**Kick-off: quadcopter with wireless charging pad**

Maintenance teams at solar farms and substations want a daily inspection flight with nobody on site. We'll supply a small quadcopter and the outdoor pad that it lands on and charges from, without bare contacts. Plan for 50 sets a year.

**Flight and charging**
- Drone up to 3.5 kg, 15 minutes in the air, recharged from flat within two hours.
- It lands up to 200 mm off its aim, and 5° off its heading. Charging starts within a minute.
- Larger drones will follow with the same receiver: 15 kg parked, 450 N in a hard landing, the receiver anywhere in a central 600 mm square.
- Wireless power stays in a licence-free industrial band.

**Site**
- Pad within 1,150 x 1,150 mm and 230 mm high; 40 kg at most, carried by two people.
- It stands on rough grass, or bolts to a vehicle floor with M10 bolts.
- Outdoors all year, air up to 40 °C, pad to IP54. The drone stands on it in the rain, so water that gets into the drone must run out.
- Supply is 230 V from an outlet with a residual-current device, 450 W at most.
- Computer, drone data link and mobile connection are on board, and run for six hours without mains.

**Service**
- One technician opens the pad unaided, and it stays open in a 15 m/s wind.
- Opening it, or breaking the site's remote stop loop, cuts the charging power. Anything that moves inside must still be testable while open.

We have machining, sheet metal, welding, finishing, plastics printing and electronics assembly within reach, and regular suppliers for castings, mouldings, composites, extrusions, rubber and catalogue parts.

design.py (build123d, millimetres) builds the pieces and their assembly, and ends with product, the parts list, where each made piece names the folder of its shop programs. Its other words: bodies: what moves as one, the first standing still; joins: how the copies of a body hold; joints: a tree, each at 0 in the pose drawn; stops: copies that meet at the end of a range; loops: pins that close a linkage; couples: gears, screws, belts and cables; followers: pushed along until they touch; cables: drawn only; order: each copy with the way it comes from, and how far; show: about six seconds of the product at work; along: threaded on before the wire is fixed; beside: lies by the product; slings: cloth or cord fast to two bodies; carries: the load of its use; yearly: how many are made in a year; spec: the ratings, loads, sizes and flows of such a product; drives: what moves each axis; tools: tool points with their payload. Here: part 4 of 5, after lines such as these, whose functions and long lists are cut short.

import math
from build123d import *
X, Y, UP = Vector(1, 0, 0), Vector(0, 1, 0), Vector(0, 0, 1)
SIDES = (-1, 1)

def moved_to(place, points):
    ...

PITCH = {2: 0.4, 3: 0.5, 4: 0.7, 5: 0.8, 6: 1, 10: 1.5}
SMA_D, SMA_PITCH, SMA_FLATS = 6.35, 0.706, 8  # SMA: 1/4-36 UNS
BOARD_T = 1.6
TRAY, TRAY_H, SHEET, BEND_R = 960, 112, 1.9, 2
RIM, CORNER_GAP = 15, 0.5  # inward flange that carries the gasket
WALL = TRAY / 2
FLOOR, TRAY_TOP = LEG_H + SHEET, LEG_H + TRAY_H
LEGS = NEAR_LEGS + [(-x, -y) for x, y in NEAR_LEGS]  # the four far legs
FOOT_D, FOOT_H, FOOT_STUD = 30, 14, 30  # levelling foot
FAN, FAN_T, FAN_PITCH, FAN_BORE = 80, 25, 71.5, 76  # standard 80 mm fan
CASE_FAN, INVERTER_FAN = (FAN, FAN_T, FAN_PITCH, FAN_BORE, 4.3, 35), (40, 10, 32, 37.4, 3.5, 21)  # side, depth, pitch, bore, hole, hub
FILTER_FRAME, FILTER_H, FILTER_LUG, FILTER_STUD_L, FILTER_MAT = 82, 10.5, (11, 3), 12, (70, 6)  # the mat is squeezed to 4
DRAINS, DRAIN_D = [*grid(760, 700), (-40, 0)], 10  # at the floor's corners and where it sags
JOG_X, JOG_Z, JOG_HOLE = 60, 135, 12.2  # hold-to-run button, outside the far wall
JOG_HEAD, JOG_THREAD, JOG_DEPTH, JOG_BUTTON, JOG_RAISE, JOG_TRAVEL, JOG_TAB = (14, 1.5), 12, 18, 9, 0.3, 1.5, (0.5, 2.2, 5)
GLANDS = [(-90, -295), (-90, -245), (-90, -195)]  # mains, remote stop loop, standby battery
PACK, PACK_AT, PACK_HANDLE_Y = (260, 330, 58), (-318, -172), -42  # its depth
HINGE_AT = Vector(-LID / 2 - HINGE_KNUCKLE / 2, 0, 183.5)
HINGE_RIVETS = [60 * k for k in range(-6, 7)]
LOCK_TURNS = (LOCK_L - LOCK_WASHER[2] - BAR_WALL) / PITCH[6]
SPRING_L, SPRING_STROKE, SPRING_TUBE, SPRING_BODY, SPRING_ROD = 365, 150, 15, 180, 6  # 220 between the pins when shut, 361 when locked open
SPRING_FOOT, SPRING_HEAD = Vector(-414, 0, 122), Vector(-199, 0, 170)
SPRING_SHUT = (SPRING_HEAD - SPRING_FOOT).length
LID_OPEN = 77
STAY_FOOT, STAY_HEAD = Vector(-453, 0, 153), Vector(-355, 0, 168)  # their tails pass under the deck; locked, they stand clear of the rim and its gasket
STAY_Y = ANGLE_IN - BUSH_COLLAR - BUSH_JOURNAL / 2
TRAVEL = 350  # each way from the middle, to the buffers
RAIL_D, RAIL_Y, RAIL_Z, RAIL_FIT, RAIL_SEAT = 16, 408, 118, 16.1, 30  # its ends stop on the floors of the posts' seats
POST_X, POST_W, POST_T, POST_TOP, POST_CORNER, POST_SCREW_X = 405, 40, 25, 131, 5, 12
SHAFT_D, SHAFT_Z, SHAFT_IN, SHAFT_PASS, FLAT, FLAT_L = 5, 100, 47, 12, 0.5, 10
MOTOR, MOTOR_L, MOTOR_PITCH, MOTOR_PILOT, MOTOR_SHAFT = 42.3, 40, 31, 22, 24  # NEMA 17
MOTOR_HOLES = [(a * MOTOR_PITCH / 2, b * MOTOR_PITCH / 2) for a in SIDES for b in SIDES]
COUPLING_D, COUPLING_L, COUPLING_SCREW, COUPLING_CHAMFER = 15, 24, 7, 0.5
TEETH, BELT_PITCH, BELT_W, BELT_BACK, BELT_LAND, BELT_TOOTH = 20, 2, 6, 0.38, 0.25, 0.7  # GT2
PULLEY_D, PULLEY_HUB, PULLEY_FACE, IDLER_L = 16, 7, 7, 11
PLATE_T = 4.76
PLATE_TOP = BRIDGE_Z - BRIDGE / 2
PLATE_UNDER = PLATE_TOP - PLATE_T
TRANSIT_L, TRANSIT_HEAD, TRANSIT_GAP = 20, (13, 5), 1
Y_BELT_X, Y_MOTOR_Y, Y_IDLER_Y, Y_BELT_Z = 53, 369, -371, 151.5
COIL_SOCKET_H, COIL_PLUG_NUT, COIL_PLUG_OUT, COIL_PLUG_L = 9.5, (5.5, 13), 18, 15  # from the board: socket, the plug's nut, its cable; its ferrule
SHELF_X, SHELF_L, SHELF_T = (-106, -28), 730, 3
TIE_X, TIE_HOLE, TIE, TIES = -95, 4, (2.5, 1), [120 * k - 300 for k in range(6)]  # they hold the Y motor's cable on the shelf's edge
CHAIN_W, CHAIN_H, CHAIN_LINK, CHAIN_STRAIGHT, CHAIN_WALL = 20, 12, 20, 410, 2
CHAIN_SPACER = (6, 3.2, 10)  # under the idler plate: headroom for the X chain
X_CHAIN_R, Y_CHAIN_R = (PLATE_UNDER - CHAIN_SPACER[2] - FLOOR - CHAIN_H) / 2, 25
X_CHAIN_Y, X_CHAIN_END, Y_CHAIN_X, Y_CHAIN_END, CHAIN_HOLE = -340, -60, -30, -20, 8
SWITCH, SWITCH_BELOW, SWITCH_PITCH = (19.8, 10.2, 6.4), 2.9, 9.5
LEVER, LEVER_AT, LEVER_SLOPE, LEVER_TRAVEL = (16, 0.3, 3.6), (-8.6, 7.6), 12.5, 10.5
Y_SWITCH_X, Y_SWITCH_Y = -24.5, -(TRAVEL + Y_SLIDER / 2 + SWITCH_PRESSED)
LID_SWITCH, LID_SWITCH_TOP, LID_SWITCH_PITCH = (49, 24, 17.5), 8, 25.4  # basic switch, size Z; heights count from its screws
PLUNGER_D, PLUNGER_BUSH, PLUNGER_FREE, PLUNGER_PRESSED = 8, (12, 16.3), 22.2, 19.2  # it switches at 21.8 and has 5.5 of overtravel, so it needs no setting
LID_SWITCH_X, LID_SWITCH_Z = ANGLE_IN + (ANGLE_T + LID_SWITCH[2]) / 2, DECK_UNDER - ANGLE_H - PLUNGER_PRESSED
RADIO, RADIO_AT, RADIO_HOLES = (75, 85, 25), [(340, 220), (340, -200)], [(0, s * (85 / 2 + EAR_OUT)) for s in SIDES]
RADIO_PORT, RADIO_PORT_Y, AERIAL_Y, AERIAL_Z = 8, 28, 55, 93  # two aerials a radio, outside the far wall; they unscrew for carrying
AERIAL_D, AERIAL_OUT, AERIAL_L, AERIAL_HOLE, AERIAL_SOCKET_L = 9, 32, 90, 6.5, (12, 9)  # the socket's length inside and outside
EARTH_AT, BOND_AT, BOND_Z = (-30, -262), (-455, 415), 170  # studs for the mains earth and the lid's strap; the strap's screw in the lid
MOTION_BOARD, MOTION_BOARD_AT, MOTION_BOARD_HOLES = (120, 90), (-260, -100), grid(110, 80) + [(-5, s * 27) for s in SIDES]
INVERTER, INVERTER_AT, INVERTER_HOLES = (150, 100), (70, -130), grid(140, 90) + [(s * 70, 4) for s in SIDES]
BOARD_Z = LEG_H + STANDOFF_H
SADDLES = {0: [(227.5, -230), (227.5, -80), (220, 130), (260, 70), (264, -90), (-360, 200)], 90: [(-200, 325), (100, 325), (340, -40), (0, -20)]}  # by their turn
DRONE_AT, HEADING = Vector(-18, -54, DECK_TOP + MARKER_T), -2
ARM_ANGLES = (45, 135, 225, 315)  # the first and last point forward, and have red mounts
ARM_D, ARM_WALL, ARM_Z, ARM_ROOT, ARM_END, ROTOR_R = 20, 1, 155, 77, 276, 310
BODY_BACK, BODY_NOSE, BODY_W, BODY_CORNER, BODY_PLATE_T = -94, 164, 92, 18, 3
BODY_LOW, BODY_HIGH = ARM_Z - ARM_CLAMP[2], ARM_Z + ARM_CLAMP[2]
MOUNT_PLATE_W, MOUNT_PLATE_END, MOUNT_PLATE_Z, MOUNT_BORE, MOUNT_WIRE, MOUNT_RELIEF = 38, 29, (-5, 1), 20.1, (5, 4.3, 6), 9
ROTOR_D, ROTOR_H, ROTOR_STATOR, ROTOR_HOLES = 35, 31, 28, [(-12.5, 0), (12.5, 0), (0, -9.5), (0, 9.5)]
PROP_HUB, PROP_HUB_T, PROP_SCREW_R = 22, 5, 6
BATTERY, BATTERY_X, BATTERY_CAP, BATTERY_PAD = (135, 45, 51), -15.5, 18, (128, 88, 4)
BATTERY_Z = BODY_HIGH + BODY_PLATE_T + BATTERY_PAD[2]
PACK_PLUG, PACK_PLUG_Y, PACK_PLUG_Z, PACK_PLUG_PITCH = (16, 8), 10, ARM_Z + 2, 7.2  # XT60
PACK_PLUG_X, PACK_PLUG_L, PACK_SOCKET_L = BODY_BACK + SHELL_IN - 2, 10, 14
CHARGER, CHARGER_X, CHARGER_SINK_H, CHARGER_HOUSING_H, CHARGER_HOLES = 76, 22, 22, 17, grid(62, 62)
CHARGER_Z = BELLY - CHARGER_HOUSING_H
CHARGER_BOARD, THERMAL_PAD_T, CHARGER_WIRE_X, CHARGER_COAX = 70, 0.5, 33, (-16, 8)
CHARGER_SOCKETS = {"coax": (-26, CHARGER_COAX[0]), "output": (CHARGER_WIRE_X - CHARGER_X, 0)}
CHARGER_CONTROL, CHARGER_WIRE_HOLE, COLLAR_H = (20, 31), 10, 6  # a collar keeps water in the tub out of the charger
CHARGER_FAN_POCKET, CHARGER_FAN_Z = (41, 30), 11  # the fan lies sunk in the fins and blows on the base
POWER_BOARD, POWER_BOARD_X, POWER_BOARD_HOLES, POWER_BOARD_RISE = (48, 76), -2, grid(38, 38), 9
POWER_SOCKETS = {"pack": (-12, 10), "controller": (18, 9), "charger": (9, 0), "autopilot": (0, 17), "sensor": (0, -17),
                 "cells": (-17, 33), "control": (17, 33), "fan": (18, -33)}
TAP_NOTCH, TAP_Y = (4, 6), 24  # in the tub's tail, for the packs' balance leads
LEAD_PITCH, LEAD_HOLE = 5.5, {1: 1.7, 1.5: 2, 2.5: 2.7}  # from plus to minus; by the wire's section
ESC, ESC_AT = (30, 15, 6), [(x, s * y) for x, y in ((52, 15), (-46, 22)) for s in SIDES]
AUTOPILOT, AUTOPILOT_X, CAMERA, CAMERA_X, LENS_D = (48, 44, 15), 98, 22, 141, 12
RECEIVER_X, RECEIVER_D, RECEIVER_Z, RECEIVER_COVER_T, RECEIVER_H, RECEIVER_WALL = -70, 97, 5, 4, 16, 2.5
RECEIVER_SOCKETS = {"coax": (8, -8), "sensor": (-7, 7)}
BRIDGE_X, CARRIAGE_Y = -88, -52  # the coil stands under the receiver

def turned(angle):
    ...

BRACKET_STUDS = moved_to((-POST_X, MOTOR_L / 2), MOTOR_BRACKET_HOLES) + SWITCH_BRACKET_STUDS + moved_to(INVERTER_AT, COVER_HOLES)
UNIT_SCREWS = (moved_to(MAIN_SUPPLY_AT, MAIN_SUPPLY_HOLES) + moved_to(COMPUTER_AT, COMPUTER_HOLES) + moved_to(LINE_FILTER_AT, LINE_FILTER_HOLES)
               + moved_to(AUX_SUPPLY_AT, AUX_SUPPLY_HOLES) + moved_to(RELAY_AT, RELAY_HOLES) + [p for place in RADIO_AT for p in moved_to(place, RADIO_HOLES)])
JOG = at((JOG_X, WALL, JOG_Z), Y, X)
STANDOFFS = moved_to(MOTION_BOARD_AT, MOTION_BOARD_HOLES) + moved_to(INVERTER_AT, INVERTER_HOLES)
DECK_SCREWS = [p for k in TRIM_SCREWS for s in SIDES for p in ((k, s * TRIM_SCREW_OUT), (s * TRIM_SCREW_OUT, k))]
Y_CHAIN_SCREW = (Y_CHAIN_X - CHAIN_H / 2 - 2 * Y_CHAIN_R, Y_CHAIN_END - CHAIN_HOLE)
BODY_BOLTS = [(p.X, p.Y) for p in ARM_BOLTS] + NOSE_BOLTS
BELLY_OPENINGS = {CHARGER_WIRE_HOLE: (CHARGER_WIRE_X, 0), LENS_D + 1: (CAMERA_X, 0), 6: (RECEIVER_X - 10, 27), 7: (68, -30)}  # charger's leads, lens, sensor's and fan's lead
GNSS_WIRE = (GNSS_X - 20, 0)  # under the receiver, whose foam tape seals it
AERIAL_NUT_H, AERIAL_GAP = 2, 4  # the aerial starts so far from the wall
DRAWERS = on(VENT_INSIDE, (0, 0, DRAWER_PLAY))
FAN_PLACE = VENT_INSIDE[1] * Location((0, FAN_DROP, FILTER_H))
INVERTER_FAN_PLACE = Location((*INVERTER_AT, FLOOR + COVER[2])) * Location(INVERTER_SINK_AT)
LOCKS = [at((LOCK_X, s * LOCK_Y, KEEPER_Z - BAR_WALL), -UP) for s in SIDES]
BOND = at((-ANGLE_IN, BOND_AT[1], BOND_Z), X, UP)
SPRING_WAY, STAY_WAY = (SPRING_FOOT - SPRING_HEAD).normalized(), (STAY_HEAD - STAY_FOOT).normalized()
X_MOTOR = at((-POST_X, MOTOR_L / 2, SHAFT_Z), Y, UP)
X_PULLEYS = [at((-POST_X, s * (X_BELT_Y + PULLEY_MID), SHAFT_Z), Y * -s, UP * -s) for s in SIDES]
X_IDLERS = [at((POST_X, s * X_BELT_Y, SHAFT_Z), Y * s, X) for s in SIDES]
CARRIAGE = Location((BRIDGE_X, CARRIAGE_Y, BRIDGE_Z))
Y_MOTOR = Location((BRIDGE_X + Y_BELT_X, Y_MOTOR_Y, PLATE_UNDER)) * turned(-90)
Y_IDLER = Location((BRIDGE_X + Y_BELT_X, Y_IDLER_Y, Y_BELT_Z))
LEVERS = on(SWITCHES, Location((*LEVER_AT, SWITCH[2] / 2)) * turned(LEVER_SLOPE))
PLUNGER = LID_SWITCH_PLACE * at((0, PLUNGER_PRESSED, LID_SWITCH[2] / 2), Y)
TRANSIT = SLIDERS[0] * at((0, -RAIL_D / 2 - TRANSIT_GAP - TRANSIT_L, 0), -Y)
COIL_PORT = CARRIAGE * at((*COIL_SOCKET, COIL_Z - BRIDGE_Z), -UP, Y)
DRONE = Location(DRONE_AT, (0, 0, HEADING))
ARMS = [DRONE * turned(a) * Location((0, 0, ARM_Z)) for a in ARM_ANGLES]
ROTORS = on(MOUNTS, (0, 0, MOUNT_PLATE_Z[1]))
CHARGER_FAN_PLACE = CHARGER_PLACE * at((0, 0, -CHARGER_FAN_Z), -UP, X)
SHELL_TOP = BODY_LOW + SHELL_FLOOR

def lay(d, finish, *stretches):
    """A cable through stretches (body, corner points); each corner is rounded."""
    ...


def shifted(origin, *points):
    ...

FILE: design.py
# Sockets on the boards, from each board's middle
MOTION_SOCKETS = {"x motor": (-36, -37), "y motor": (-18, -37), "x home": (0, -37), "y home": (14, -37), "remote stop": (34, -37),
                  "supply": (-38, 37), "relay": (-18, 37), "lid": (0, 37), "fan": (14, 37), "computer": (34, 37), "inverter": (53, 0), "jog": (53, 28), "level": (53, -20)}
INVERTER_SOCKETS = {"supply": (66, -10), "control": (-66, 20), "coax": (-67, -15)}
MOTION = {name: Vector(*MOTION_BOARD_AT, BOARD_Z + BOARD_T) + Vector(*p) for name, p in MOTION_SOCKETS.items()}
TRANSMITTER = {name: Vector(*INVERTER_AT, BOARD_Z + BOARD_T) + Vector(*p) for name, p in INVERTER_SOCKETS.items()}
BLACK, GREY, RED, EARTH = "black rubber", "grey plastic", "red plastic", "green and yellow plastic"
BRIDGE_AT = (BRIDGE_X, 0, 0)


def plugged(socket, z):
    """From a socket straight up to the height of the run."""
    return [socket, Vector(socket.X, socket.Y, z)]


def x_chain_way(offset, inset=0):
    y, low, bend = X_CHAIN_Y + offset, FLOOR + CHAIN_H / 2 + inset, X_CHAIN_END + (CHAIN_STRAIGHT + BRIDGE_X) / 2 + X_CHAIN_R - 3 - 2 * inset
    return ("frame", [(X_CHAIN_END - 55, y, low), (bend, y, low)]), ("bridge", [(bend, y, low + 2 * (X_CHAIN_R - inset))])


def pad_cables():
    upper, side_z, shelf = PLATE_UNDER - CHAIN_SPACER[2] - CHAIN_H / 2, PLATE_TOP + SHELF_T + 13, PLATE_TOP + SHELF_T + 2
    outer, inner, tied = Y_CHAIN_SCREW[0], Y_CHAIN_X - CHAIN_H / 2, SHELF_X[0] + 4.75
    bend = Y_CHAIN_END + (CHAIN_STRAIGHT + CARRIAGE_Y) / 2 + Y_CHAIN_R - 3
    tabs, terminals, sockets, port = BOARD_Z + 14, BOARD_Z + 21, BOARD_Z + 16, RADIO_AT[0][0] + RADIO[0] / 2 + RADIO_PORT
    lugs, fan = PLATE_T + SWITCH[2] / 2, FAN_PLACE.position + Vector(-FAN / 2, -FAN_T / 2, 0)
    mains, stop, standby = GLANDS
    runs = [
        (7, BLACK, [(-390, -1130, 3.5), (-360, -925, 3.5), (-310, -830, 3.5), (-345, -765, 3.5), (-210, -585, 3.5), (-90, -400, 3.5), (*mains, 3.5), (*mains, 108), (-40, -295, 108), (-35, -295, tabs), (2, -295, tabs)]),
        (5, BLACK, [(-440, -920, 2.5), (-350, -850, 2.5), (-385, -700, 2.5), (-310, -600, 2.5), (-170, -560, 2.5), (-60, -390, 2.5), (-50, -245, 2.5), (*stop, 2.5), (*stop, 104), (-226, -245, 104), *plugged(MOTION["remote stop"], 104)[::-1]]),
        (6, BLACK, [(PACK_AT[0] + PACK[0] / 2, -195, 14), (*standby, 14), (*standby, 112), (-90, 40, 112), (-222, 40, 112), (-222, 55, sockets), (-222, 103, sockets)]),
        (3, EARTH, [(2, -275, tabs), (-70, -282, 78), (-72, -262, 74.2), (EARTH_AT[0] - 19, EARTH_AT[1], 74.2)]),
        (6, GREY, [(98, -295, tabs), (235, -295, 86), (235, 91, 86), (130, 91, terminals), (58.5, 91, terminals)]),
        (6, GREY, [(98, -275, tabs), (220, -275, 86), (220, 10, 86), (174, 10, tabs)]),
        (6, GREY, [(174, 30, tabs), (220, 30, 86), (220, 231, 86), (160, 231, terminals), (101.5, 231, terminals)]),
        (6, RED, [(101.5, 269, terminals), (170, 269, terminals), (260, 269, 86), (260, -140, 86), (195, -140, 104), *plugged(TRANSMITTER["supply"], 104)[::-1]]),
        (5, RED, [(58.5, 129, terminals), (100, 129, 100), (100, 45, 100), (-298, 20, 100), *plugged(MOTION["supply"], 100)[::-1]]),
        (5, RED, [(58.5, 138.5, terminals), (110, 138.5, terminals), (110, 45, 78), (70, 30, 78), (-246, 30, 78), (-246, 60, sockets), (-246, 103, sockets)]),
        (4, GREY, [*plugged(MOTION["relay"], 106), (-278, 20, 106), (50, 20, tabs), (106, 20, tabs)]),
        (4, GREY, [*plugged(MOTION["computer"], 97), (-270, 0, sockets), (-270, 103, sockets)]),
        (4, GREY, [*plugged(MOTION["inverter"], 98), (-60, -110, 98), *plugged(TRANSMITTER["control"], 98)[::-1]]),
        (5, "blue plastic", [(-294, 103, sockets), (-294, 60, sockets), (-360, 60, 76), (-360, 325, 76), (270, 325, 76), (270, 220, 90), (300.5, 220, 90)]),
        (5, "blue plastic", [(-318, 103, sockets), (-318, 60, sockets), (-318, -20, 76), (70, -20, 76), (270, -20, 77), (270, -200, 86), (300.5, -200, 90)]),
        (4, BLACK, [*plugged(MOTION["x motor"], 100), (-296, -170, 100), (-350, -170, 100), (-350, -14, SHAFT_Z), (MOTOR / 2 + 6 - POST_X, -14, SHAFT_Z)]),
        (3, BLACK, [*plugged(MOTION["x home"], 96), (-260, -300, 80), (-425, -365, 80), *[(x, POST_T / 2 - RAIL_Y + lugs, z) for x, z in ((-425, 90), (-425, 111), (-397.6, 111))]]),
        (3, BLACK, [*plugged(MOTION["lid"], 96), (-260, -40, 96), (180, -40, 79), (420, -40, 79), (420, 0, 100), (458, 0, 100), (458, 0, LID_SWITCH_Z + LID_SWITCH_TOP - LID_SWITCH[1] - 3)]),
        (3, BLACK, [*plugged(MOTION["fan"], 92), (-150, -20, 84), (-150, 173.5, 75), (240, 173.5, 75), (240, fan.Y, 75), (240, fan.Y, fan.Z), fan]),
        (3, BLACK, [*plugged(MOTION["fan"], 108), (-130, -100, 108), (-50, -100, 120), INVERTER_FAN_PLACE.position + Vector(-INVERTER_FAN[0] / 2, 0, 4)]),
        (3, GREY, [*plugged(MOTION["level"], 102), (-140, -120, 102), (-140, 177.5, 75), (140, 177.5, 75), (140, 250, terminals), (101.5, 250, terminals)]),
        (3, BLACK, [*plugged(MOTION["jog"], 102), (-165, -72, 102), (-165, 0, 82), (-165, 345, 82), (JOG_X, 380, 75), (JOG_X, 444, 75), (JOG_X, 444, JOG_Z), (JOG_X, WALL - JOG_DEPTH - 5, JOG_Z)]),
        *[(2.5, BLACK, [(port, y + s * RADIO_PORT_Y, AERIAL_Z), (410, y + s * RADIO_PORT_Y, AERIAL_Z), (440, y + s * AERIAL_Y, AERIAL_Z), (WALL - SHEET - AERIAL_SOCKET_L[0], y + s * AERIAL_Y, AERIAL_Z)])
          for _, y in RADIO_AT for s in SIDES],
    ]
    return [lay(d, finish, ("frame", points)) for d, finish, points in runs] + [
        lay(3, EARTH, ("frame", shifted((*BOND_AT, FLOOR + 2.2), (0, -19, 0), (0, -95, 0), (0, -95, 40))),
            ("lid", shifted(BOND.position, (2.2, 0, -55), (2.2, 0, -19)))),
        lay(4, BLACK, ("frame", [*plugged(MOTION["y motor"], 100), (-278, -300, 90), (-200, X_CHAIN_Y + 5.4, FLOOR + CHAIN_H / 2)]), *x_chain_way(5.4),
            ("bridge", shifted(BRIDGE_AT, (-112, X_CHAIN_Y + 5.4, upper), (-112, X_CHAIN_Y + 5.4, shelf + 2), (tied, -315, shelf), (tied, 315, shelf), (-114, 345, shelf), (-114, Y_MOTOR_Y, 126),
                               (-15, Y_MOTOR_Y, 126), (-5, Y_MOTOR_Y, 99.2), (25.8, Y_MOTOR_Y, 99.2)))),
        lay(2, BLACK, ("frame", [*plugged(MOTION["y home"], 100), (-246, -300, 92), (-175, X_CHAIN_Y, FLOOR + CHAIN_H / 2 + 8)]), *x_chain_way(0, 3),
            ("bridge", shifted(BRIDGE_AT, (-111, X_CHAIN_Y, upper - 3), (-112, X_CHAIN_Y, 146), (-90, -404, 146), *[(Y_SWITCH_X - 8, y, PLATE_TOP + lugs) for y in (-404, Y_SWITCH_Y - 9.3)]))),
        lay(4, "brown plastic", ("frame", [*plugged(TRANSMITTER["coax"], 98), (-150, -145, 98), (-150, -300, 90), (-150, X_CHAIN_Y - 5.4, FLOOR + CHAIN_H / 2)]), *x_chain_way(-5.4),
            ("bridge", shifted(BRIDGE_AT, (-119, X_CHAIN_Y - 5.4, upper), (-119, X_CHAIN_Y - 5.4, side_z + 2), (-112, -290, side_z), (outer, -200, side_z), (outer, bend, side_z))),
            ("carriage", [(BRIDGE_X + inner, bend, side_z), (COIL_PORT * Location((COIL_PLUG_L, 0, COIL_PLUG_OUT))).position])),
    ]


def drone_cables():
    board, esc = BODY_LOW + POWER_BOARD_RISE + BOARD_T, SHELL_TOP + ESC[2]
    back, coil = BATTERY_X - BATTERY[0] / 2, RECEIVER_Z + RECEIVER_COVER_T + BOARD_T
    power = dict(zip(POWER_SOCKETS, moved_to((POWER_BOARD_X, 0), POWER_SOCKETS.values())))
    coax, thermistor = moved_to((RECEIVER_X, 0), RECEIVER_SOCKETS.values())
    inlet, outlet = moved_to((CHARGER_X, 0), CHARGER_SOCKETS.values())
    charger, port_z = CHARGER_Z + THERMAL_PAD_T + BOARD_T, CHARGER_Z + CHARGER_COAX[1]
    runs = []
    for angle, (x, y) in zip(ARM_ANGLES, (ESC_AT[1], ESC_AT[3], ESC_AT[2], ESC_AT[0])):
        s, ahead = math.copysign(1, y), math.copysign(1, x)
        pad = POWER_BOARD_X + ahead * POWER_SOCKETS["controller"][0], s * POWER_SOCKETS["controller"][1]
        arm = [(turned(angle) * Location(p)).position for p in ((ARM_ROOT - 32, 0, ARM_Z), (ARM_ROOT + 5, MOUNT_WIRE[0], ARM_Z), (240, MOUNT_WIRE[0], ARM_Z + MOUNT_WIRE[1]), (ROTOR_R - 16.3, MOUNT_WIRE[0], ARM_Z + MOUNT_WIRE[1] - 1))]
        runs += [(3, BLACK, [(x + ahead * 8, y, esc), (x + ahead * 4, y, esc + 12), *arm]),
                 (3, RED, [(*pad, board), (pad[0] + ahead * 2, pad[1], board + 11), (x - ahead * 10, y, board + 9), (x - ahead * 10, y, esc)]),
                 (1.5, GREY, [(x, y, esc), (x, y, 165), (AUTOPILOT_X - 18, s * (8 + 3 * ahead), 165), (AUTOPILOT_X - 18, s * (8 + 3 * ahead), SHELL_TOP + AUTOPILOT[2])])]
    for s in SIDES:
        for finish, k in ((RED, 1), (BLACK, -1)):
            y, x, port = s * 23 + k * 12, power["pack"][0], s * power["pack"][1] + k * LEAD_PITCH / 2
            pin = s * PACK_PLUG_Y + k * PACK_PLUG_PITCH / 2, PACK_PLUG_Z
            runs += [(4, finish, [(back, y, BATTERY_Z + 42), (back - 24, y, BATTERY_Z + 46), (back - 33, *pin), (PACK_PLUG_X - PACK_PLUG_L, *pin)]),
                     (4, finish, [(PACK_PLUG_X + PACK_SOCKET_L, *pin), (-40, port, ARM_Z + 4), (x, port, 164), (x, port, board)])]
        cells, tap_z = (power["cells"][0], s * power["cells"][1]), BODY_HIGH - TAP_NOTCH[1] / 2
        runs.append((2.5, GREY, [(back - 5, s * TAP_Y, BATTERY_Z + 20), (back - 21, s * TAP_Y, BATTERY_Z + 20), (back - 21, s * TAP_Y, tap_z), (-70, s * TAP_Y, tap_z), (*cells, tap_z), (*cells, board)]))
    control, fan_z = (CHARGER_X + CHARGER_CONTROL[0], CHARGER_CONTROL[1]), CHARGER_Z - CHARGER_FAN_Z - 5
    runs += [
        (2, GREY, [(*control, charger), (control[0] - 1.8, control[1] - 3, charger + 9), (control[0] - 1.8, 8, charger + 9), (outlet[0] + 2, 2.7, charger + 9), (outlet[0] + 2, 2.7, 160),
                   (*power["control"], 162), (*power["control"], board)]),
        (3, BLACK, [(CHARGER_X + INVERTER_FAN[0] / 2, -18, fan_z), (70, -18, fan_z), (74, -36, 122), (*BELLY_OPENINGS[7], 132), (*BELLY_OPENINGS[7], 165), (*power["fan"], 165), (*power["fan"], board)]),
        (4, RED, [(*outlet, charger), (*outlet, 165), (*power["charger"], 165), (*power["charger"], board)]),
        (2, GREY, [(*power["autopilot"], board), (*power["autopilot"], 162), (AUTOPILOT_X - 12, 17, 163), (AUTOPILOT_X - 12, 17, SHELL_TOP + AUTOPILOT[2])]),
        (2, BLACK, [(*GNSS_WIRE, BODY_HIGH + BODY_PLATE_T), (*GNSS_WIRE, SHELL_TOP + AUTOPILOT[2])]),
        (1.5, GREY, [(CAMERA_X, 0, SHELL_TOP + 12), (CAMERA_X, 0, 165), (AUTOPILOT_X + 15, 0, 165), (AUTOPILOT_X + 15, 0, SHELL_TOP + AUTOPILOT[2])]),
        (4.3, BLACK, [(*inlet, charger), (inlet[0] - 2, inlet[1], port_z), (-42, inlet[1], port_z), (-50, -22, 95), (-30, -42, 58), (-32, -38, 20), (RECEIVER_X + 12, -12, coil + 8.9), (*coax, coil)]),  # RG303, PTFE
        (2, BLACK, [(*power["sensor"], board), (*power["sensor"], 166), (*BELLY_OPENINGS[6], 166), (*BELLY_OPENINGS[6], 128), (-96, 22, 108), (-80, 10, 82), (-82, 12, 52), (-100, 30, 36), (-100, 30, coil + 8.9),
                    (RECEIVER_X - 9, 9, coil + 8.9), (*thermistor, coil)]),
    ]
    return [lay(d, finish, ("drone", [(DRONE * Location(p)).position for p in points])) for d, finish, points in runs]


# ---------------------------------------------------------------- Product

COUNT = {"Stiffener": 2, "Leg": 8, "Foot": 8, "Leg washer": 8, "Leg screw": 8, "Hinge bar plug": 2, "Lock bar plug": 2, "Cable saddle": sum(map(len, SADDLES.values())),
         "Earth stud": 2, "Earth nut": 2, "Corner screw": 2, "Corner nut": 2, "Lock grommet": 2, "Drain": len(DRAINS), "Pilot pin": 4, "Fan insert": 4, "Fan screw": 4,
         "Aerial socket": 4, "Aerial nut": 4, "Aerial": 4, "Cable tie": len(TIES), "Charger fan screw": 4, "Inverter fan screw": 4, "Inverter fan nut": 4, "Lid switch screw": 2, "Lid switch nut": 2, "Bridge sleeve": 4,
         "Handle": 4, "Gland": 3, "Gland nut": 3, "Gasket": 4, "Unit screw": len(UNIT_SCREWS), "Unit standoff": len(UNIT_SCREWS),
         "Handle screw": 16, "Handle nut": 16, "Intake stud": 4, "Intake nut": 4, "Fan stud": 4, "Fan nut": 4, "Standoff": len(STANDOFFS), "Board screw": len(STANDOFFS), "Heat sink screw": 2,
         "Bracket stud": len(BRACKET_STUDS), "Bracket nut": len(BRACKET_STUDS), "Stay bracket screw": 6, "Stay bracket washer": 4,
         "Post screw": 8, "Rail set screw": 4, "X motor screw": 4, "Y motor screw": 4, "Coupling": 2, "Coupling set screw": 4, "Cross shaft": 2, "Bearing inner ring": 2,
         "X belt": 2, "Slider screw": 8, "Bridge washer": 4, "Bridge screw": 4, "Bridge buffer": 2, "Shelf screw": 4, "Carriage insert": 3, "Coil screw": 4,
         "Side angle": 2, "End angle": 2, "Side trim": 2, "Trim screw": len(DECK_SCREWS), "Corner rivet": 4, "Bar rivet": len(HINGE_RIVETS), "Lid rivet": len(HINGE_RIVETS),
         "Lock screw": 2, "Lock washer": 2, "Keeper": 2, "Pack socket": 2, "Pack plug": 2,
         "Arm clamp": 4, "Body bolt": len(BODY_BOLTS), "Body nut": len(BODY_BOLTS), "Arm": 4, "Front motor mount": 2, "Rear motor mount": 2, "Leg bracket": 4,
         "Leg bracket insert": 8, "Mount bolt": 8, "Drone leg": 4, "Drone leg bolt": 8, "Drone leg nut": 8, "Rotor motor base": 4, "Rotor motor windings": 4,
         "Rotor motor screw": 16, "Power board screw": 4, "Rotor controller": 4, "Battery": 2, "Battery end": 2, "Balance plug": 2, "Charger screw": 4,
         "Receiver post insert": 2, "Receiver post screw": 2, "Receiver housing screw": 2, "Receiver cover screw": 3}
MOUNT_COPIES = ["Front motor mount-1", "Rear motor mount-1", "Rear motor mount-2", "Front motor mount-2"]
PROPELLERS = ["Anticlockwise propeller-1", "Clockwise propeller-1", "Anticlockwise propeller-2", "Clockwise propeller-2"]


def copies(*names):
    """A piece's name stands for all its copies."""
    return [copy for name in names for copy in ([name] if name[-1].isdigit() else [f"{name}-{k + 1}" for k in range(COUNT.get(name, 1))])]


def lot(name, k, size):
    """The k-th lot of so many copies."""
    return [f"{name}-{k * size + n + 1}" for n in range(size)]


def put(way, travel, *names):
    return {"put": [n for name in names for n in ([name] if name[0] == "@" else copies(name))], "from": [round(v, 4) for v in way], "travel": travel}


def group(name, first, *steps):
    return {"group": name, "steps": [{"put": copies(first)}, *steps]}


def made(name, material, finish, **more):
    return {name: {"folder": name.lower().replace(" ", "_"), "material": material, "finish": finish, **more}}


def bought(what, *names, **more):
    return {name: {"bought": what, **more} for name in names}


def female(d, points, z, depth):
    return [{"male": False, "d": d, "pitch": PITCH[d], "from": [x, y, z], "to": [x, y, z + depth]} for x, y in points]


def male(d, start, end, pitch=None):
    return [{"male": True, "d": d, "pitch": pitch or PITCH[d], "from": [0, 0, start], "to": [0, 0, end]}]


def sma_female(start, end):
    return [{"male": False, "d": SMA_D, "pitch": SMA_PITCH, "from": [0, 0, start], "to": [0, 0, end]}]


def joint(name, kind, parent, point, axis, span=None, **more):
    return {"name": name, "type": kind, "on": parent, "moves": name, "at": list(point), "axis": list(axis), **({"range": span} if span else {}), **more}


def joined(how, *pairs):
    return [[a, b, how] for first, second in pairs for a in copies(first) for b in copies(second)]


SHEET_AL, BAR_AL, SECTION_AL, LAMINATE = "aluminium 5052-H32", "aluminium 6061-T6", "aluminium 6063-T6", "phenolic laminate"
CASE_GREY, TRIM_GREY, STEEL = "#6a645c paint", "#8b9099 paint", "stainless steel"
JOG_SWITCH, DOOR_SWITCH = "panel push button 12 mm, momentary, flush, 2 A", "basic switch, size Z, with overtravel plunger, 15 A, screw terminals"
AERIAL_LEAD = "aerial lead 150 long, SMA plug to sealed SMA bulkhead socket with nut"
GAS_SPRING = "gas spring with eyes 6/15, stroke 150, length 365, 300 N"
PIECES = {
    **made("Tray", SHEET_AL, CASE_GREY), **made("Stiffener", SECTION_AL, CASE_GREY), **made("Leg", BAR_AL, "black anodised"),
    **made("Hinge bar", SECTION_AL, CASE_GREY), **made("Lock bar", SECTION_AL, CASE_GREY), **made("Vent plate", SHEET_AL, "#ddd8c4 paint"),
    **made("Filter mat", "foam", "black foam"), **made("Filter frame", "PA12", "black plastic"), **made("Filter drawer", "PA12", "black plastic"), **made("Gasket", "foam", "black foam"),
    **made("Motion board", "FR4", "green"), **made("Inverter board", "FR4", "green"), **made("Inverter heat sink", SECTION_AL, "black anodised"),
    **made("Inverter pad", "silicone", "grey rubber"), **made("Inverter cover", SHEET_AL, "aluminium"), **made("Switch bracket", SHEET_AL, "aluminium"), **made("Motor bracket", SHEET_AL, "aluminium"),
    **made("Stay", SHEET_AL, "aluminium"), **made("Locking stay", SHEET_AL, "aluminium"), **made("Switch plate", SHEET_AL, "aluminium"),
    **made("Stay bracket", SHEET_AL, "aluminium"), **made("Keeper", SHEET_AL, "aluminium"), **made("Stay bush", "stainless steel 303", STEEL),
    **made("Rail", BAR_AL, "dark grey anodised"), **made("Drive post", BAR_AL, "aluminium"), **made("Idler post", BAR_AL, "aluminium"),
    **made("Rail buffer", "rubber EPDM", "black rubber"), **made("Bridge buffer", "rubber EPDM", "black rubber"), **made("Coupling", BAR_AL, "aluminium"),
    **made("Cross shaft", "hardened shaft steel", "ground steel"), **made("Guide slider", "acetal (POM)", "white plastic"), **made("Floating slider", "acetal (POM)", "white plastic"),
    **made("Belt clamp", BAR_AL, "aluminium"), **made("Idler plate", SHEET_AL, "aluminium"), **made("Motor plate", SHEET_AL, "aluminium"),
    **made("Bridge tube", LAMINATE, "#b9b48a plastic"),
    **made("Chain shelf", LAMINATE, "black plastic"), **made("Carriage slider", "acetal (POM)", "white plastic"), **made("Carriage", "PA12", "black plastic"),
    **made("Transmit coil", "FR4", "green"),
    **made("Deck", LAMINATE, "#96402e plastic"),
    **made("Marker", "PET", "white plastic"), **made("Side angle", SECTION_AL, "aluminium"), **made("End angle", SECTION_AL, "aluminium"),
    **made("Side trim", SHEET_AL, TRIM_GREY), **made("End trim", SHEET_AL, TRIM_GREY), **made("Hinge trim", SHEET_AL, TRIM_GREY),
    **made("Bottom plate", LAMINATE, "black plastic"), **made("Top plate", LAMINATE, "black plastic"), **made("Body shell", "PA12", "black plastic"),
    **made("Arm clamp", "PA12", "black plastic"), **made("Arm", BAR_AL, "black anodised"),
    **made("Front motor mount", BAR_AL, "red anodised", folder="motor_mount"), **made("Rear motor mount", BAR_AL, "black anodised", folder="motor_mount"),
    **made("Leg bracket", "PA12", "black plastic"), **made("Drone leg", SHEET_AL, "black anodised"), **made("Power board", "FR4", "black"),
    **made("Battery pad", "foam", "black foam"), **made("Charger housing", "PA12", "black plastic"), **made("Charger board", "FR4", "green"),
    **made("Thermal pad", "silicone", "grey rubber"), **made("Charger heat sink", SECTION_AL, "#e3cda0 anodised"), **made("Receiver post", "PA12", "black plastic"),
    **made("Receiver housing", "PA12", "black plastic"), **made("Receive coil", "FR4", "green"), **made("Receiver cover", "PA12", "black plastic"),

    **bought("ISO7380 M10x20", "Leg screw", finish=STEEL), **bought("ISO7380 M5x12", "Handle screw", "Post screw", finish=STEEL),
    **bought("ISO7380 M5x45", "X idler screw", finish=STEEL), **bought("ISO7380 M5x30", "Y idler screw", finish=STEEL),
    **bought("ISO7380 M4x25", "Bar screw", "Bridge screw", "Lid switch screw", finish="black stainless steel"), **bought("ISO7380 M4x12", "Trim screw", finish="black stainless steel"),
    **bought("ISO7380 M4x16", "Slider screw", "Stay screw", finish=STEEL), **bought("ISO7380 M4x10", "Stay bracket screw", finish=STEEL), **bought("ISO7380 M4x8", "Corner screw", finish="black stainless steel"),
    **bought("ISO7380 M4x6", "Unit screw", "Lid earth screw", finish=STEEL), **bought("ISO7380 M3x5", "X motor screw", finish=STEEL), **bought("ISO7380 M3x30", "Fan screw", finish=STEEL),
    **bought("ISO7380 M3x6", "Board screw", "Chain screw", finish=STEEL), **bought("ISO7380 M3x12", "Belt clamp screw", finish=STEEL), **bought("ISO10642 M3x8", "Shelf screw", finish=STEEL),
    **bought("ISO7380 M3x8", "Heat sink screw", "Y motor screw", "Propeller screw", "Receiver post screw", finish=STEEL), **bought("ISO7380 M3x16", "Inverter fan screw", "Chain spacer screw", finish=STEEL),
    **bought("ISO7380 M3x10", "Chain bolt", "Switch plate screw", "Rotor motor screw", finish="black stainless steel"), **bought("ISO7380 M3x20", "Drone leg bolt", "Charger fan screw", finish="black stainless steel"),
    **bought("ISO7380 M3x25", "Charger screw", finish=STEEL), **bought("ISO7380 M3x35", "Mount bolt", finish="black stainless steel"),
    **bought("ISO4762 M3x40", "Body bolt", finish=STEEL), **bought("ISO4762 M2x10", "Switch screw", finish=STEEL),
    **bought("ISO4762 M6x10", "Lock screw", finish=STEEL), **bought("small washer M6, 11 x 1.6, ISO 7092", "Lock washer", material="stainless steel 304", finish=STEEL, grams=0.8),
    **bought("ISO4026 M5x5", "Rail set screw"), **bought("ISO4026 M4x5", "Coupling set screw"), **bought("ISO4026 M3x5", "Pulley set screw"),
    **bought("TAPPING 2.9x9.5", "Power board screw", "Receiver housing screw", "Receiver cover screw", finish=STEEL),
    **bought("ISO7040 M5", "Handle nut", "Idler nut", finish=STEEL), **bought("ISO10511 M3", "Chain nut", "Inverter fan nut", "Body nut", "Drone leg nut", finish="black stainless steel"),
    **bought("ISO10511 M4", "Intake nut", "Fan nut", "Earth nut", "Bracket nut", "Corner nut", "Lid switch nut", finish=STEEL),
    **bought("CLINCH M4", "Bar nut"), **bought("STANDOFF M3x8", "Standoff"), **bought("STANDOFF M4x8", "Unit standoff"),
    **bought("STUD M4x12", "Intake stud", "Fan stud", finish="#ddd8c4 paint"), **bought("STUD M4x10", "Earth stud", "Bracket stud"), **bought("STUD M3x10", "Chain stud"),
    **bought("INSERT M3x5", "Carriage insert", "Fan insert", "Leg bracket insert", "Receiver post insert"), **bought("ISO7089 M4", "Bridge washer", finish=STEEL),
    **bought("DIN137 M4", "Stay washer", finish=STEEL), **bought("BEARING 625", "Bearing outer ring", "Bearing inner ring"),
    **bought("sealed blind rivet 3.2 x 8, dome head, aluminium", "Corner rivet", "Bar rivet", "Lid rivet", material="aluminium", finish="aluminium", grams=0.3, set=True),
    **bought("nylon screw M4 x 30, button head", "Coil screw", material="PA6", finish="white plastic", grams=0.5, threads=male(4, 0, -30)),
    **bought("nylon thumb screw M4 x 20", "Transit screw", material="PA6", finish="red plastic", grams=1, threads=male(4, 0, -TRANSIT_L)),
    **bought("self-clinching pilot pin 4 x 8", "Pilot pin", material="stainless steel 304", finish=STEEL, grams=0.8),
    **bought("rubber grommet for a 12 mm hole, 12 x 8, 2 mm panel", "Lock grommet", material="rubber", finish="black rubber", grams=0.95, flexible=True),
    **bought("push-in labyrinth drain for a 10 mm hole, IP54", "Drain", material="PA6", finish="black plastic", grams=1),

    **bought("cable tie 2.5 x 100, nylon, 80 N", "Cable tie", material="PA6", finish="black plastic", grams=0.15, flexible=True),
    **bought("aluminium spacer 6 x 3.2 x 10", "Chain spacer", material="aluminium", finish="aluminium", grams=0.5),
    **bought(JOG_SWITCH, "Jog switch", material="stainless steel 304", finish=STEEL, grams=5, threads=male(JOG_THREAD, 0, -JOG_THREAD, 0.75)),
    **bought(JOG_SWITCH, "Jog button", material="stainless steel 304", finish=STEEL, grams=0.8),
    **bought("panel nut M12 x 0.75", "Jog switch nut", material="brass", finish="nickel", grams=1.1, threads=[{"male": False, "d": JOG_THREAD, "pitch": 0.75, "from": [0, 0, 0], "to": [0, 0, 3]}]),
    **bought(DOOR_SWITCH, "Lid switch", material="phenolic", finish="black plastic", grams=36), **bought(DOOR_SWITCH, "Lid switch plunger", material="stainless steel 303", finish=STEEL, grams=4),
    **bought(AERIAL_LEAD, "Aerial socket", material="brass", finish="gold", grams=4, threads=male(SMA_D, 0, SHEET + AERIAL_SOCKET_L[1], SMA_PITCH)),
    **bought("SMA panel nut", "Aerial nut", material="brass", finish="gold", grams=0.4, threads=sma_female(0, AERIAL_NUT_H)),
    **bought("outdoor whip aerial 0.8 to 2.7 GHz on an elbow, SMA", "Aerial", material="TPU", finish="black rubber", grams=11, threads=sma_female(0, AERIAL_SOCKET_L[1] - AERIAL_GAP + 1)),
    **bought("SMA socket for a circuit board, upright", "Coil socket", material="brass", finish="gold", grams=1.6, threads=male(SMA_D, COIL_PLUG_NUT[0] - 1.5, COIL_SOCKET_H, SMA_PITCH)),
    **bought("SMA right-angle crimp plug", "Coil plug", material="brass", finish="gold", grams=5, threads=sma_female(COIL_PLUG_NUT[0], COIL_SOCKET_H + 1)),
    **bought("RF isolating transformer 1:1, 3 to 30 MHz, 400 W, with blocking capacitor, on pins", "Balun", material="ferrite", finish="black plastic", grams=55),
    **bought("penny washer M10, 50 x 3", "Leg washer", material="stainless steel 304", finish=STEEL, grams=44),
    **bought("penny washer M4, 20 x 1.5", "Stay bracket washer", material="stainless steel 304", finish=STEEL, grams=3.5),
    **bought("aluminium spacer 6 x 4.2 x 18", "Bar sleeve", "Bridge sleeve", material="aluminium", finish="aluminium", grams=0.7),
    **bought("tube end plug for tube 20 x 20 x 1-2, grey", "Hinge bar plug", material="polyethylene", finish="#6a645c plastic", grams=1.8),
    **bought("tube end plug for tube 20 x 20 x 1-2, black", "Lock bar plug", material="polyethylene", finish="black plastic", grams=1.8),
    **bought("self-adhesive cable saddle 24 x 18 inside", "Cable saddle", material="PA6", finish="white plastic", grams=2),
    **bought(GAS_SPRING, "Gas spring tube", material="mild steel S235", finish="black paint", grams=90), **bought(GAS_SPRING, "Gas spring rod", material="steel C35", finish="chrome", grams=47),
    **bought("aluminium spacer 10 x 5.2 x 8", "Idler spacer", material="aluminium", finish="aluminium", grams=1.2),
    **bought("ring terminal M4, insulated", "Earth terminal", material="copper", finish="tin", grams=1),
    **bought("adjustable foot, stud M10 x 30, base 30, 150 kg", "Foot", material="PA6 on a steel stud", finish="black plastic", grams=26, threads=male(10, FOOT_H, FOOT_H + FOOT_STUD)),
    **bought("pull handle 118 mm, with back plates", "Handle", material="stainless steel 304", finish="polished stainless steel", grams=140),
    **bought("piano hinge 25 x 1, 762 long, stainless, holes every 60", "Hinge fixed leaf", "Hinge moving leaf", material="stainless steel 304", finish=STEEL, grams=105),
    **bought("nylon cable gland M16 x 1.5 for cable 4 to 8 mm, IP68", "Gland", material="PA6", finish="black plastic", grams=6.4, threads=male(16, 0, -8, 1.5)),
    **bought("gland locknut M16 x 1.5, nylon", "Gland nut", material="PA6", finish="black plastic", grams=1.3, threads=[{"male": False, "d": 16, "pitch": 1.5, "from": [0, 0, 0], "to": [0, 0, 5]}]),
    **bought("axial fan 80 x 80 x 25 with brushless motor, 24 V 2 W, 64 m3/h", "Fan frame", "Fan rotor", material="PBT-GF30", finish="black plastic", grams=37),
    **bought("axial fan 40 x 40 x 10 with brushless motor, 24 V 1.2 W, 11 m3/h", "Inverter fan frame", "Inverter fan rotor", material="PBT-GF30", finish="black plastic", grams=8.4),
    **bought("axial fan 40 x 40 x 10 with brushless motor, 5 V 0.8 W, 11 m3/h, IP55", "Charger fan frame", "Charger fan rotor", material="PBT-GF30", finish="black plastic", grams=8.4),
    **bought("standby battery 24 V 300 Wh in a weatherproof case, with protection and thermistor", "Standby battery", material="PP", finish="#b4b2aa plastic", grams=3000),
    **bought("standby battery 24 V 300 Wh in a weatherproof case, with protection and thermistor", "Standby battery handle", material="TPE", finish="black rubber", grams=50),
    **bought("enclosed power supply 48 V 350 W, 7.3 A, programmable from 30 %, 215 x 115 x 30, with terminal cover and ears", "Main supply", material="aluminium", finish="aluminium", grams=760),
    **bought("enclosed power supply 24 V 108 W, 4.5 A, 129 x 97 x 30, with terminal cover and ears", "Auxiliary supply", material="aluminium", finish="aluminium", grams=340),
    **bought("fanless industrial computer 24 V 25 W, with two PoE ports and a standby battery charger", "Computer", material="aluminium", finish="dark grey anodised", grams=1500),
    **bought("data link radio 2.4 GHz, PoE 5 W", "Data radio", material="aluminium", finish="blue anodised", grams=220),
    **bought("cellular router, PoE 5 W", "Cellular router", material="aluminium", finish="grey anodised", grams=220),
    **bought("mains filter 250 V 6 A with fuse and surge protector", "Mains filter", material="steel", finish="tin", grams=200),
    **bought("power relay, two poles 250 V 25 A, coil 24 V 2 W, reinforced insulation between coil and contacts", "Stop relay", material="PBT-GF30", finish="black plastic", grams=90),
    **bought("NEMA stepper motor 17, 42 x 40, double D shaft 5, 0.42 N m, 1.7 A", "X motor", material="laminated steel", finish="black paint", grams=276, threads=female(3, MOTOR_HOLES, 0, -4.5)),
    **bought("NEMA stepper motor 17, 42 x 40, double D shaft 5, 0.42 N m, 1.7 A", "X motor shaft", material="stainless steel 303", finish="ground steel", grams=13),
    **bought("NEMA stepper motor 17, 42 x 40, D shaft 5, 0.42 N m, 1.7 A", "Y motor", material="laminated steel", finish="black paint", grams=276, threads=female(3, MOTOR_HOLES, 0, -4.5)),
    **bought("NEMA stepper motor 17, 42 x 40, D shaft 5, 0.42 N m, 1.7 A", "Y motor shaft", material="stainless steel 303", finish="ground steel", grams=9),
    **bought("timing pulley GT2, 20 teeth, 6 mm belt, bore 5", "Pulley", material="aluminium 6061", finish="aluminium", grams=6,
             threads=[{"male": False, "d": 3, "pitch": 0.5, "from": list((way * SHAFT_D + UP * PULLEY_HUB) / 2), "to": list((way * PULLEY_D + UP * PULLEY_HUB) / 2)} for way in (X, Y)]),
    **bought("idler pulley GT2, 20 teeth, with ball bearings, bore 5", "Idler wheel", "Idler hub", material="aluminium 6061", finish="aluminium", grams=2.5),
    **bought("timing belt round-tooth 2 mm, 6 wide, endless, 1660 long, 830 teeth", "X belt", material="rubber", finish="black rubber", grams=12, flexible=True),
    **bought("timing belt round-tooth 2 mm, 6 wide, endless, 1520 long, 760 teeth", "Y belt", material="rubber", finish="black rubber", grams=11, flexible=True),
    **bought("drag chain 8 x 16 inside, bend radius 18, 470 long, with end pieces", "X drag chain", material="PA6", finish="black plastic", grams=53, flexible=True),
    **bought("drag chain 8 x 16 inside, bend radius 25, 490 long, with end pieces", "Y drag chain", material="PA6", finish="black plastic", grams=55, flexible=True),
    **bought("lever microswitch 20 x 10 x 6.4, 5 A, solder lugs", "Switch", material="PBT", finish="black plastic", grams=1.6),
    **bought("lever microswitch 20 x 10 x 6.4, 5 A, solder lugs", "Switch lever", material="stainless steel 301", finish=STEEL, grams=0.15),
    **bought("battery plug and socket XT60, 60 A", "Pack socket", "Pack plug", material="PA6", finish="black plastic", grams=3.5),
    **bought("brushless outrunner motor 2814, 700 KV, 25 A", "Rotor motor base", material="aluminium 7075", finish="black anodised", grams=16, threads=female(3, ROTOR_HOLES, 0, 4.5)),
    **bought("brushless outrunner motor 2814, 700 KV, 25 A", "Rotor motor windings", material="copper on silicon steel", finish="copper", grams=48),
    **bought("brushless outrunner motor 2814, 700 KV, 25 A", "Rotor motor bell", material="aluminium and steel", finish="black anodised", grams=44, threads=female(3, [(s * PROP_SCREW_R, 0) for s in SIDES], ROTOR_H, -4)),
    **bought("propeller 12 x 5.5, anticlockwise", "Anticlockwise propeller", material="carbon fibre", finish="#55555a plastic", grams=15),
    **bought("propeller 12 x 5.5, clockwise", "Clockwise propeller", material="carbon fibre", finish="#55555a plastic", grams=15),
    **bought("brushless speed controller 35 A, 3 to 6 cells", "Rotor controller", material="FR4", finish="black plastic", grams=9),
    **bought("flight controller 5 V 2.5 W, with gyros, barometer and telemetry radio", "Flight controller", material="ABS", finish="grey plastic", grams=38),
    **bought("board camera 5 V, 22 x 22, with lens", "Camera", material="ABS", finish="black plastic", grams=10),
    **bought("satellite receiver with compass, 5 V", "Satellite receiver", material="ABS", finish="black plastic", grams=50),
    **bought("lithium polymer pack 14.8 V 6 Ah, with protection and thermistor", "Battery", material="lithium polymer", finish="#efe3b4 plastic", grams=520),
    **bought("lithium polymer pack 14.8 V 6 Ah, with protection and thermistor", "Battery end", material="PVC", finish="black plastic", grams=50),
    **bought("lithium polymer pack 14.8 V 6 Ah, with protection and thermistor", "Balance plug", material="PA6", finish="white plastic", grams=1),
    **bought("hook-and-loop battery strap 25 x 400", "Battery strap", material="fabric", finish="#2a2620 fabric", grams=8, flexible=True),
}

BODIES = {
    "frame": ["Tray-1"],
    "lid": copies("Deck", "Marker", "Side angle", "End angle", "Keeper", "Side trim", "End trim", "Hinge trim", "Trim screw", "Corner rivet", "Hinge moving leaf", "Lid rivet",
                  *lot("Stay bush", 1, 4), *lot("Stay washer", 1, 4), *lot("Stay screw", 1, 4), "Earth terminal-3", "Lid earth screw"),
    "stay 1": ["Locking stay-1"], "stay 2": ["Stay-1"],
    **{f"{body} {k}": [f"{piece}-{k}"] for k in (1, 2) for body, piece in (("spring", "Gas spring tube"), ("spring rod", "Gas spring rod"), ("x idler", "Idler wheel"))},
    **{f"filter {k}": [f"Filter drawer-{k}", f"Filter mat-{k}"] for k in (1, 2)},
    **{f"lock {k}": [f"Lock screw-{k}", f"Lock washer-{k}"] for k in (1, 2)},
    "x shaft": copies("X motor shaft", "Coupling", "Coupling set screw", "Cross shaft", "Bearing inner ring", *lot("Pulley", 0, 2), *lot("Pulley set screw", 0, 4)),
    "bridge": copies("Bridge tube", "Guide slider", "Floating slider", *lot("Belt clamp", 0, 2), *lot("Belt clamp screw", 0, 4), "Idler plate", "Motor plate", "Slider screw",
                     "Bridge sleeve", "Bridge washer", "Bridge screw", "Bridge buffer", "Y motor", "Y motor screw", "Idler spacer", "Y idler screw", "Idler hub-3", "Idler nut-3", "Y belt",
                     "Chain shelf", "Shelf screw", "Cable tie", "Y drag chain", "Chain bolt", "Chain nut-2", "Chain spacer", "Chain spacer screw",
                     "Switch plate-2", *lot("Switch plate screw", 1, 2), "Switch-2", *lot("Switch screw", 1, 2)),
    "y shaft": ["Y motor shaft-1", "Pulley-3", *lot("Pulley set screw", 2, 2)],
    "y idler": ["Idler wheel-3"],
    "carriage": copies("Carriage slider", "Carriage", "Carriage insert", "Transmit coil", "Coil socket", "Coil plug", "Coil screw", "Belt clamp-3", *lot("Belt clamp screw", 2, 2), "Chain screw"),
    "x home": ["Switch lever-1"], "y home": ["Switch lever-2"], "lid switch": ["Lid switch plunger-1"], "jog": ["Jog button-1"], "transit lock": ["Transit screw-1"],
    "fan": ["Fan rotor-1"], "inverter fan": ["Inverter fan rotor-1"], "charger fan": ["Charger fan rotor-1"],
    "drone": copies("Bottom plate", "Top plate", "Body shell", "Arm clamp", "Body bolt", "Body nut", "Arm", *MOUNT_COPIES, "Leg bracket", "Leg bracket insert", "Mount bolt",
                    "Drone leg", "Drone leg bolt", "Drone leg nut", "Rotor motor base", "Rotor motor windings", "Rotor motor screw", "Power board", "Power board screw",
                    "Rotor controller", "Flight controller", "Camera", "Satellite receiver", "Battery pad", "Battery", "Battery end", "Balance plug", "Pack socket", "Pack plug", "Battery strap",
                    "Charger housing", "Charger board", "Thermal pad", "Charger heat sink", "Charger fan frame", "Charger fan screw", "Charger screw", "Receiver post", "Receiver post insert", "Receiver post screw",
                    "Receiver housing", "Receiver housing screw", "Receive coil", "Receiver cover", "Receiver cover screw"),
    **{f"rotor {k + 1}": [f"Rotor motor bell-{k + 1}", PROPELLERS[k], *lot("Propeller screw", k, 2)] for k in range(4)},
}

X_RANGE, Y_RANGE = [-TRAVEL - BRIDGE_X, TRAVEL - BRIDGE_X], [-TRAVEL - CARRIAGE_Y, TRAVEL - CARRIAGE_Y]
LOCKED, UNLOCKED = ({f"lock {k}": 360 * turns for k in (1, 2)} for turns in (0, LOCK_TURNS))
FLIGHT = 1050
PULLEY_RATIO = 360 / (TEETH * BELT_PITCH)  # degrees a millimetre
JOINTS = [
    joint("bridge", "slide", "frame", (BRIDGE_X, -RAIL_Y, RAIL_Z), X, X_RANGE),
    joint("carriage", "slide", "bridge", CARRIAGE.position, Y, Y_RANGE),
    joint("x shaft", "hinge", "frame", X_MOTOR.position, Y), joint("y shaft", "hinge", "bridge", Y_MOTOR.position, UP),
    *[joint(f"x idler {k + 1}", "hinge", "frame", place.position, Y) for k, place in enumerate(X_IDLERS)],
    joint("y idler", "hinge", "bridge", Y_IDLER.position, UP),
    joint("x home", "hinge", "frame", LEVERS[0].position, -Y, [0, LEVER_TRAVEL]), joint("y home", "hinge", "bridge", LEVERS[1].position, -UP, [0, LEVER_TRAVEL]),
    joint("lid switch", "slide", "frame", PLUNGER.position, UP, [PLUNGER_BUSH[1] - PLUNGER_PRESSED, PLUNGER_FREE - PLUNGER_PRESSED]),
    joint("jog", "slide", "frame", JOG.position, -Y, [0, JOG_TRAVEL]),
    joint("transit lock", "screw", "bridge", TRANSIT.position, -Y, [0, 360 * TRANSIT_GAP / PITCH[4]], pitch=PITCH[4]),
    *[joint(f"filter {k}", "slide", "frame", place.position, Plane(place).x_dir, [0, FILTER_MAT[0]], comes_out=True, holds_by=[f"Filter mat-{k}", "Tray-1"]) for k, place in enumerate(DRAWERS, 1)],
    joint("fan", "hinge", "frame", FAN_PLACE.position, Y), joint("inverter fan", "hinge", "frame", INVERTER_FAN_PLACE.position, UP),
    joint("lid", "hinge", "frame", HINGE_AT, -Y, [0, LID_OPEN], after=UNLOCKED, holds_by="load"),
    *[j for k, s in enumerate(SIDES, 1) for j in (
        joint(f"lock {k}", "screw", "lid", LOCKS[k - 1].position, -UP, [0, 360 * LOCK_TURNS], pitch=PITCH[6], comes_out=True),
        joint(f"stay {k}", "hinge", "frame", STAY_FOOT + Y * s * STAY_Y, Y), joint(f"spring {k}", "hinge", "lid", SPRING_HEAD + Y * s * STAY_Y, Y),
        joint(f"spring rod {k}", "slide", f"spring {k}", SPRING_FOOT + Y * s * STAY_Y, SPRING_WAY, [SPRING_L - SPRING_STROKE - SPRING_SHUT, SPRING_L - SPRING_SHUT]))],
    joint("drone", "slide", "frame", DRONE_AT, UP, [0, FLIGHT], loose=True),  # it stands free on the deck, and flies any way
    joint("charger fan", "hinge", "drone", CHARGER_FAN_PLACE.position, -UP),
    *[joint(f"rotor {k + 1}", "hinge", "drone", place.position, UP) for k, place in enumerate(ROTORS)],
]


def arm_steps(k):
    place, n = ARMS[k], k + 1
    out, across = Plane(place).x_dir, Plane(place).y_dir
    return [group(f"leg {n}", f"Leg bracket-{n}", put(UP, 20, *lot("Leg bracket insert", k, 2)), put(-UP, 30, f"Drone leg-{n}"),
                  put(-across, 30, *lot("Drone leg bolt", k, 2)), put(across, 20, *lot("Drone leg nut", k, 2))),
            group(f"arm {n}", f"Arm-{n}", put(-out, 50, f"Arm clamp-{n}"), put(out, 40, MOUNT_COPIES[k]), put(UP, 40, *[f"Rotor motor {part}-{n}" for part in ("base", "windings", "bell")]),
                  put(-UP, 20, *lot("Rotor motor screw", k, 4)), put(-UP, 30, f"@leg {n}"), put(UP, 50, *lot("Mount bolt", k, 2)))]


def pin_steps(first, way, *pieces):
    """The spring's pin and the stay's on one side."""
    return [put(way, 30, f"Stay {piece}-{first}", f"Stay {piece}-{first + 2}") for piece in pieces]


def stay_steps(n, s):
    """A bracket with its spring and stay goes down into the tray, and back under the rim to the hinge wall."""
    inside = Y * -s
    return [group(f"stay {n}", f"Stay bracket-{n}", *pin_steps(n, inside, "bush"), put(inside, 30, f"Gas spring tube-{n}", f"Gas spring rod-{n}"), put(inside, 30, *BODIES[f"stay {n}"]),
                  *pin_steps(n, inside, "washer", "screw"), *pin_steps(n + 4, -inside, "bush")),
            {"put": [f"@stay {n}"], "path": [[RIM, 0, 0], [0, 0, 140]]}]


def set_screw_steps(k, pulley):
    return [put(way, 20, screw) for way, screw in zip((Plane(pulley).x_dir, Plane(pulley).y_dir), lot("Pulley set screw", k, 2))]


def switch_steps(k, way):
    n = k + 1
    return [group(f"home switch {n}", f"Switch plate-{n}", put(way, 20, f"Switch-{n}", f"Switch lever-{n}"), put(way, 20, *lot("Switch screw", k, 2))),
            put(way, 30, f"@home switch {n}"), put(way, 30, *lot("Switch plate screw", k, 2))]


def rail_steps(k, s):
    """A rail with its posts, slider, shaft and belt drops on its two pins; the coupling, pushed back on the motor, then slides over the shaft."""
    n, slider = k + 1, ("Guide slider", "Floating slider")[k]
    near_side = [put(Y, 30, "Transit screw"), *switch_steps(0, Y)] if s < 0 else []
    return [group(f"drive post {n}", f"Drive post-{n}", put(Y * s, 20, f"Bearing outer ring-{n}", f"Bearing inner ring-{n}")),
            group(f"rail {n}", f"Rail-{n}", put(X * -s, 600, slider), put(-X, 80, f"Rail buffer-{n}"), put(X, 80, f"Rail buffer-{n + 2}"), put(-X, 60, f"@drive post {n}"),
                  put(X, 60, f"Idler post-{n}"), put(UP, 20, f"Rail set screw-{n}", f"Rail set screw-{n + 2}"), put(Y * -s, 60, f"X idler screw-{n}"),
                  put(Y * s, 40, f"Idler wheel-{n}", f"Idler hub-{n}"), put(Y * s, 20, f"Idler nut-{n}"), put(Y * -s, 60, f"Cross shaft-{n}"), put(Y * s, 30, f"Pulley-{n}"),
                  *set_screw_steps(k, X_PULLEYS[k]), {"put": [f"X belt-{n}"], "in_place": "wound"},  # endless, and slipped over the flanges
                  put(-UP, 5, f"Belt clamp-{n}"), put(-UP, 20, *lot("Belt clamp screw", k, 2)), *near_side),
            {**put(UP, 140, f"@rail {n}"), "aside": {f"Coupling-{n}": [0, -s * (COUPLING_L / 2 - 1), 0]}}]


ORDER = [
    {"put": ["Tray-1"]}, put(-UP, 40, "Stiffener"),
    put(X, 20, *lot("Bar nut", 0, 5)), put(-X, 20, *lot("Bar nut", 1, 5)), put(-UP, 20, "Standoff", "Unit standoff", "Bracket stud", "Earth stud", "Chain stud", "Pilot pin"), put(-UP, 20, "Drain"),
    *[step for n, s in enumerate(SIDES, 1) for step in (put(Y * s, 20, f"Corner screw-{n}"), put(Y * -s, 20, f"Corner nut-{n}"))],
    put(-UP, 40, "Leg"), *[{"put": [f"Leg washer-{n}"], "path": [[0, 0, 20], [-x / 10, -y / 10, 0], [0, 0, 120]]} for n, (x, y) in enumerate(LEGS, 1)],
    put(UP, 140, "Leg screw"), put(-UP, 40, "Foot"),
    *[step for k, a in enumerate(SIDES) for step in (
        put(X * a, 40, *lot("Handle", k, 2)), put(X * a, 50, *lot("Handle screw", k, 8)), put(X * -a, 30, *lot("Handle nut", k, 8)))],
    *[step for k, (s, stud) in enumerate(zip(SIDES, ("Intake stud", "Fan stud")), 1) for step in (
        group(f"vent {k}", f"Vent plate-{k}", put(Y * s, 50, stud)), put(Y * s, 60, f"@vent {k}"))],
    group("fan", "Filter frame-2", put(-Y, 20, "Fan insert"), put(-Y, 30, "Fan frame", "Fan rotor"), put(-Y, 40, "Fan screw")),
    put(Y, 60, "Filter frame-1"), put(Y, 30, "Intake nut"), put(-Y, 60, "@fan"), put(-Y, 30, "Fan nut"),
    *[step for k, s in enumerate(SIDES, 1) for step in (group(f"filter {k}", f"Filter drawer-{k}", put(Y * s, 20, f"Filter mat-{k}")),
                                                        {"put": [f"@filter {k}"], "path": [[-s * FILTER_FRAME, 0, 0], [0, -s * RIM, 0], [0, 0, 140]]})],
    put(Y, 40, "Jog switch", "Jog button"), put(-Y, 40, "Jog switch nut"), put(-X, 30, "Aerial socket"), put(X, 40, "Aerial nut"),
    put(-UP, 40, "Gland"), put(UP, 140, "Gland nut"), put(UP, 140, *lot("Earth terminal", 0, 2)), put(UP, 140, "Earth nut", "Cable saddle"),
    put(UP, 140, "Main supply", "Auxiliary supply", "Computer", "Data radio", "Cellular router", "Mains filter", "Stop relay"), put(UP, 140, "Unit screw"),
    group("inverter", "Inverter board", put(UP, 20, "Balun"), put(UP, 20, "Inverter pad"), put(UP, 20, "Inverter heat sink"), put(-UP, 20, "Heat sink screw")),
    put(UP, 140, "@inverter"), put(UP, 140, "Motion board"), put(UP, 140, "Board screw"),
    group("cover", "Inverter cover", put(UP, 20, "Inverter fan frame", "Inverter fan rotor"), put(UP, 30, "Inverter fan screw"), put(-UP, 20, "Inverter fan nut")), put(UP, 140, "@cover"),
    group("lid switch", "Switch bracket", put(-X, 20, "Lid switch", "Lid switch plunger"), put(-X, 30, "Lid switch screw"), put(X, 20, "Lid switch nut")),
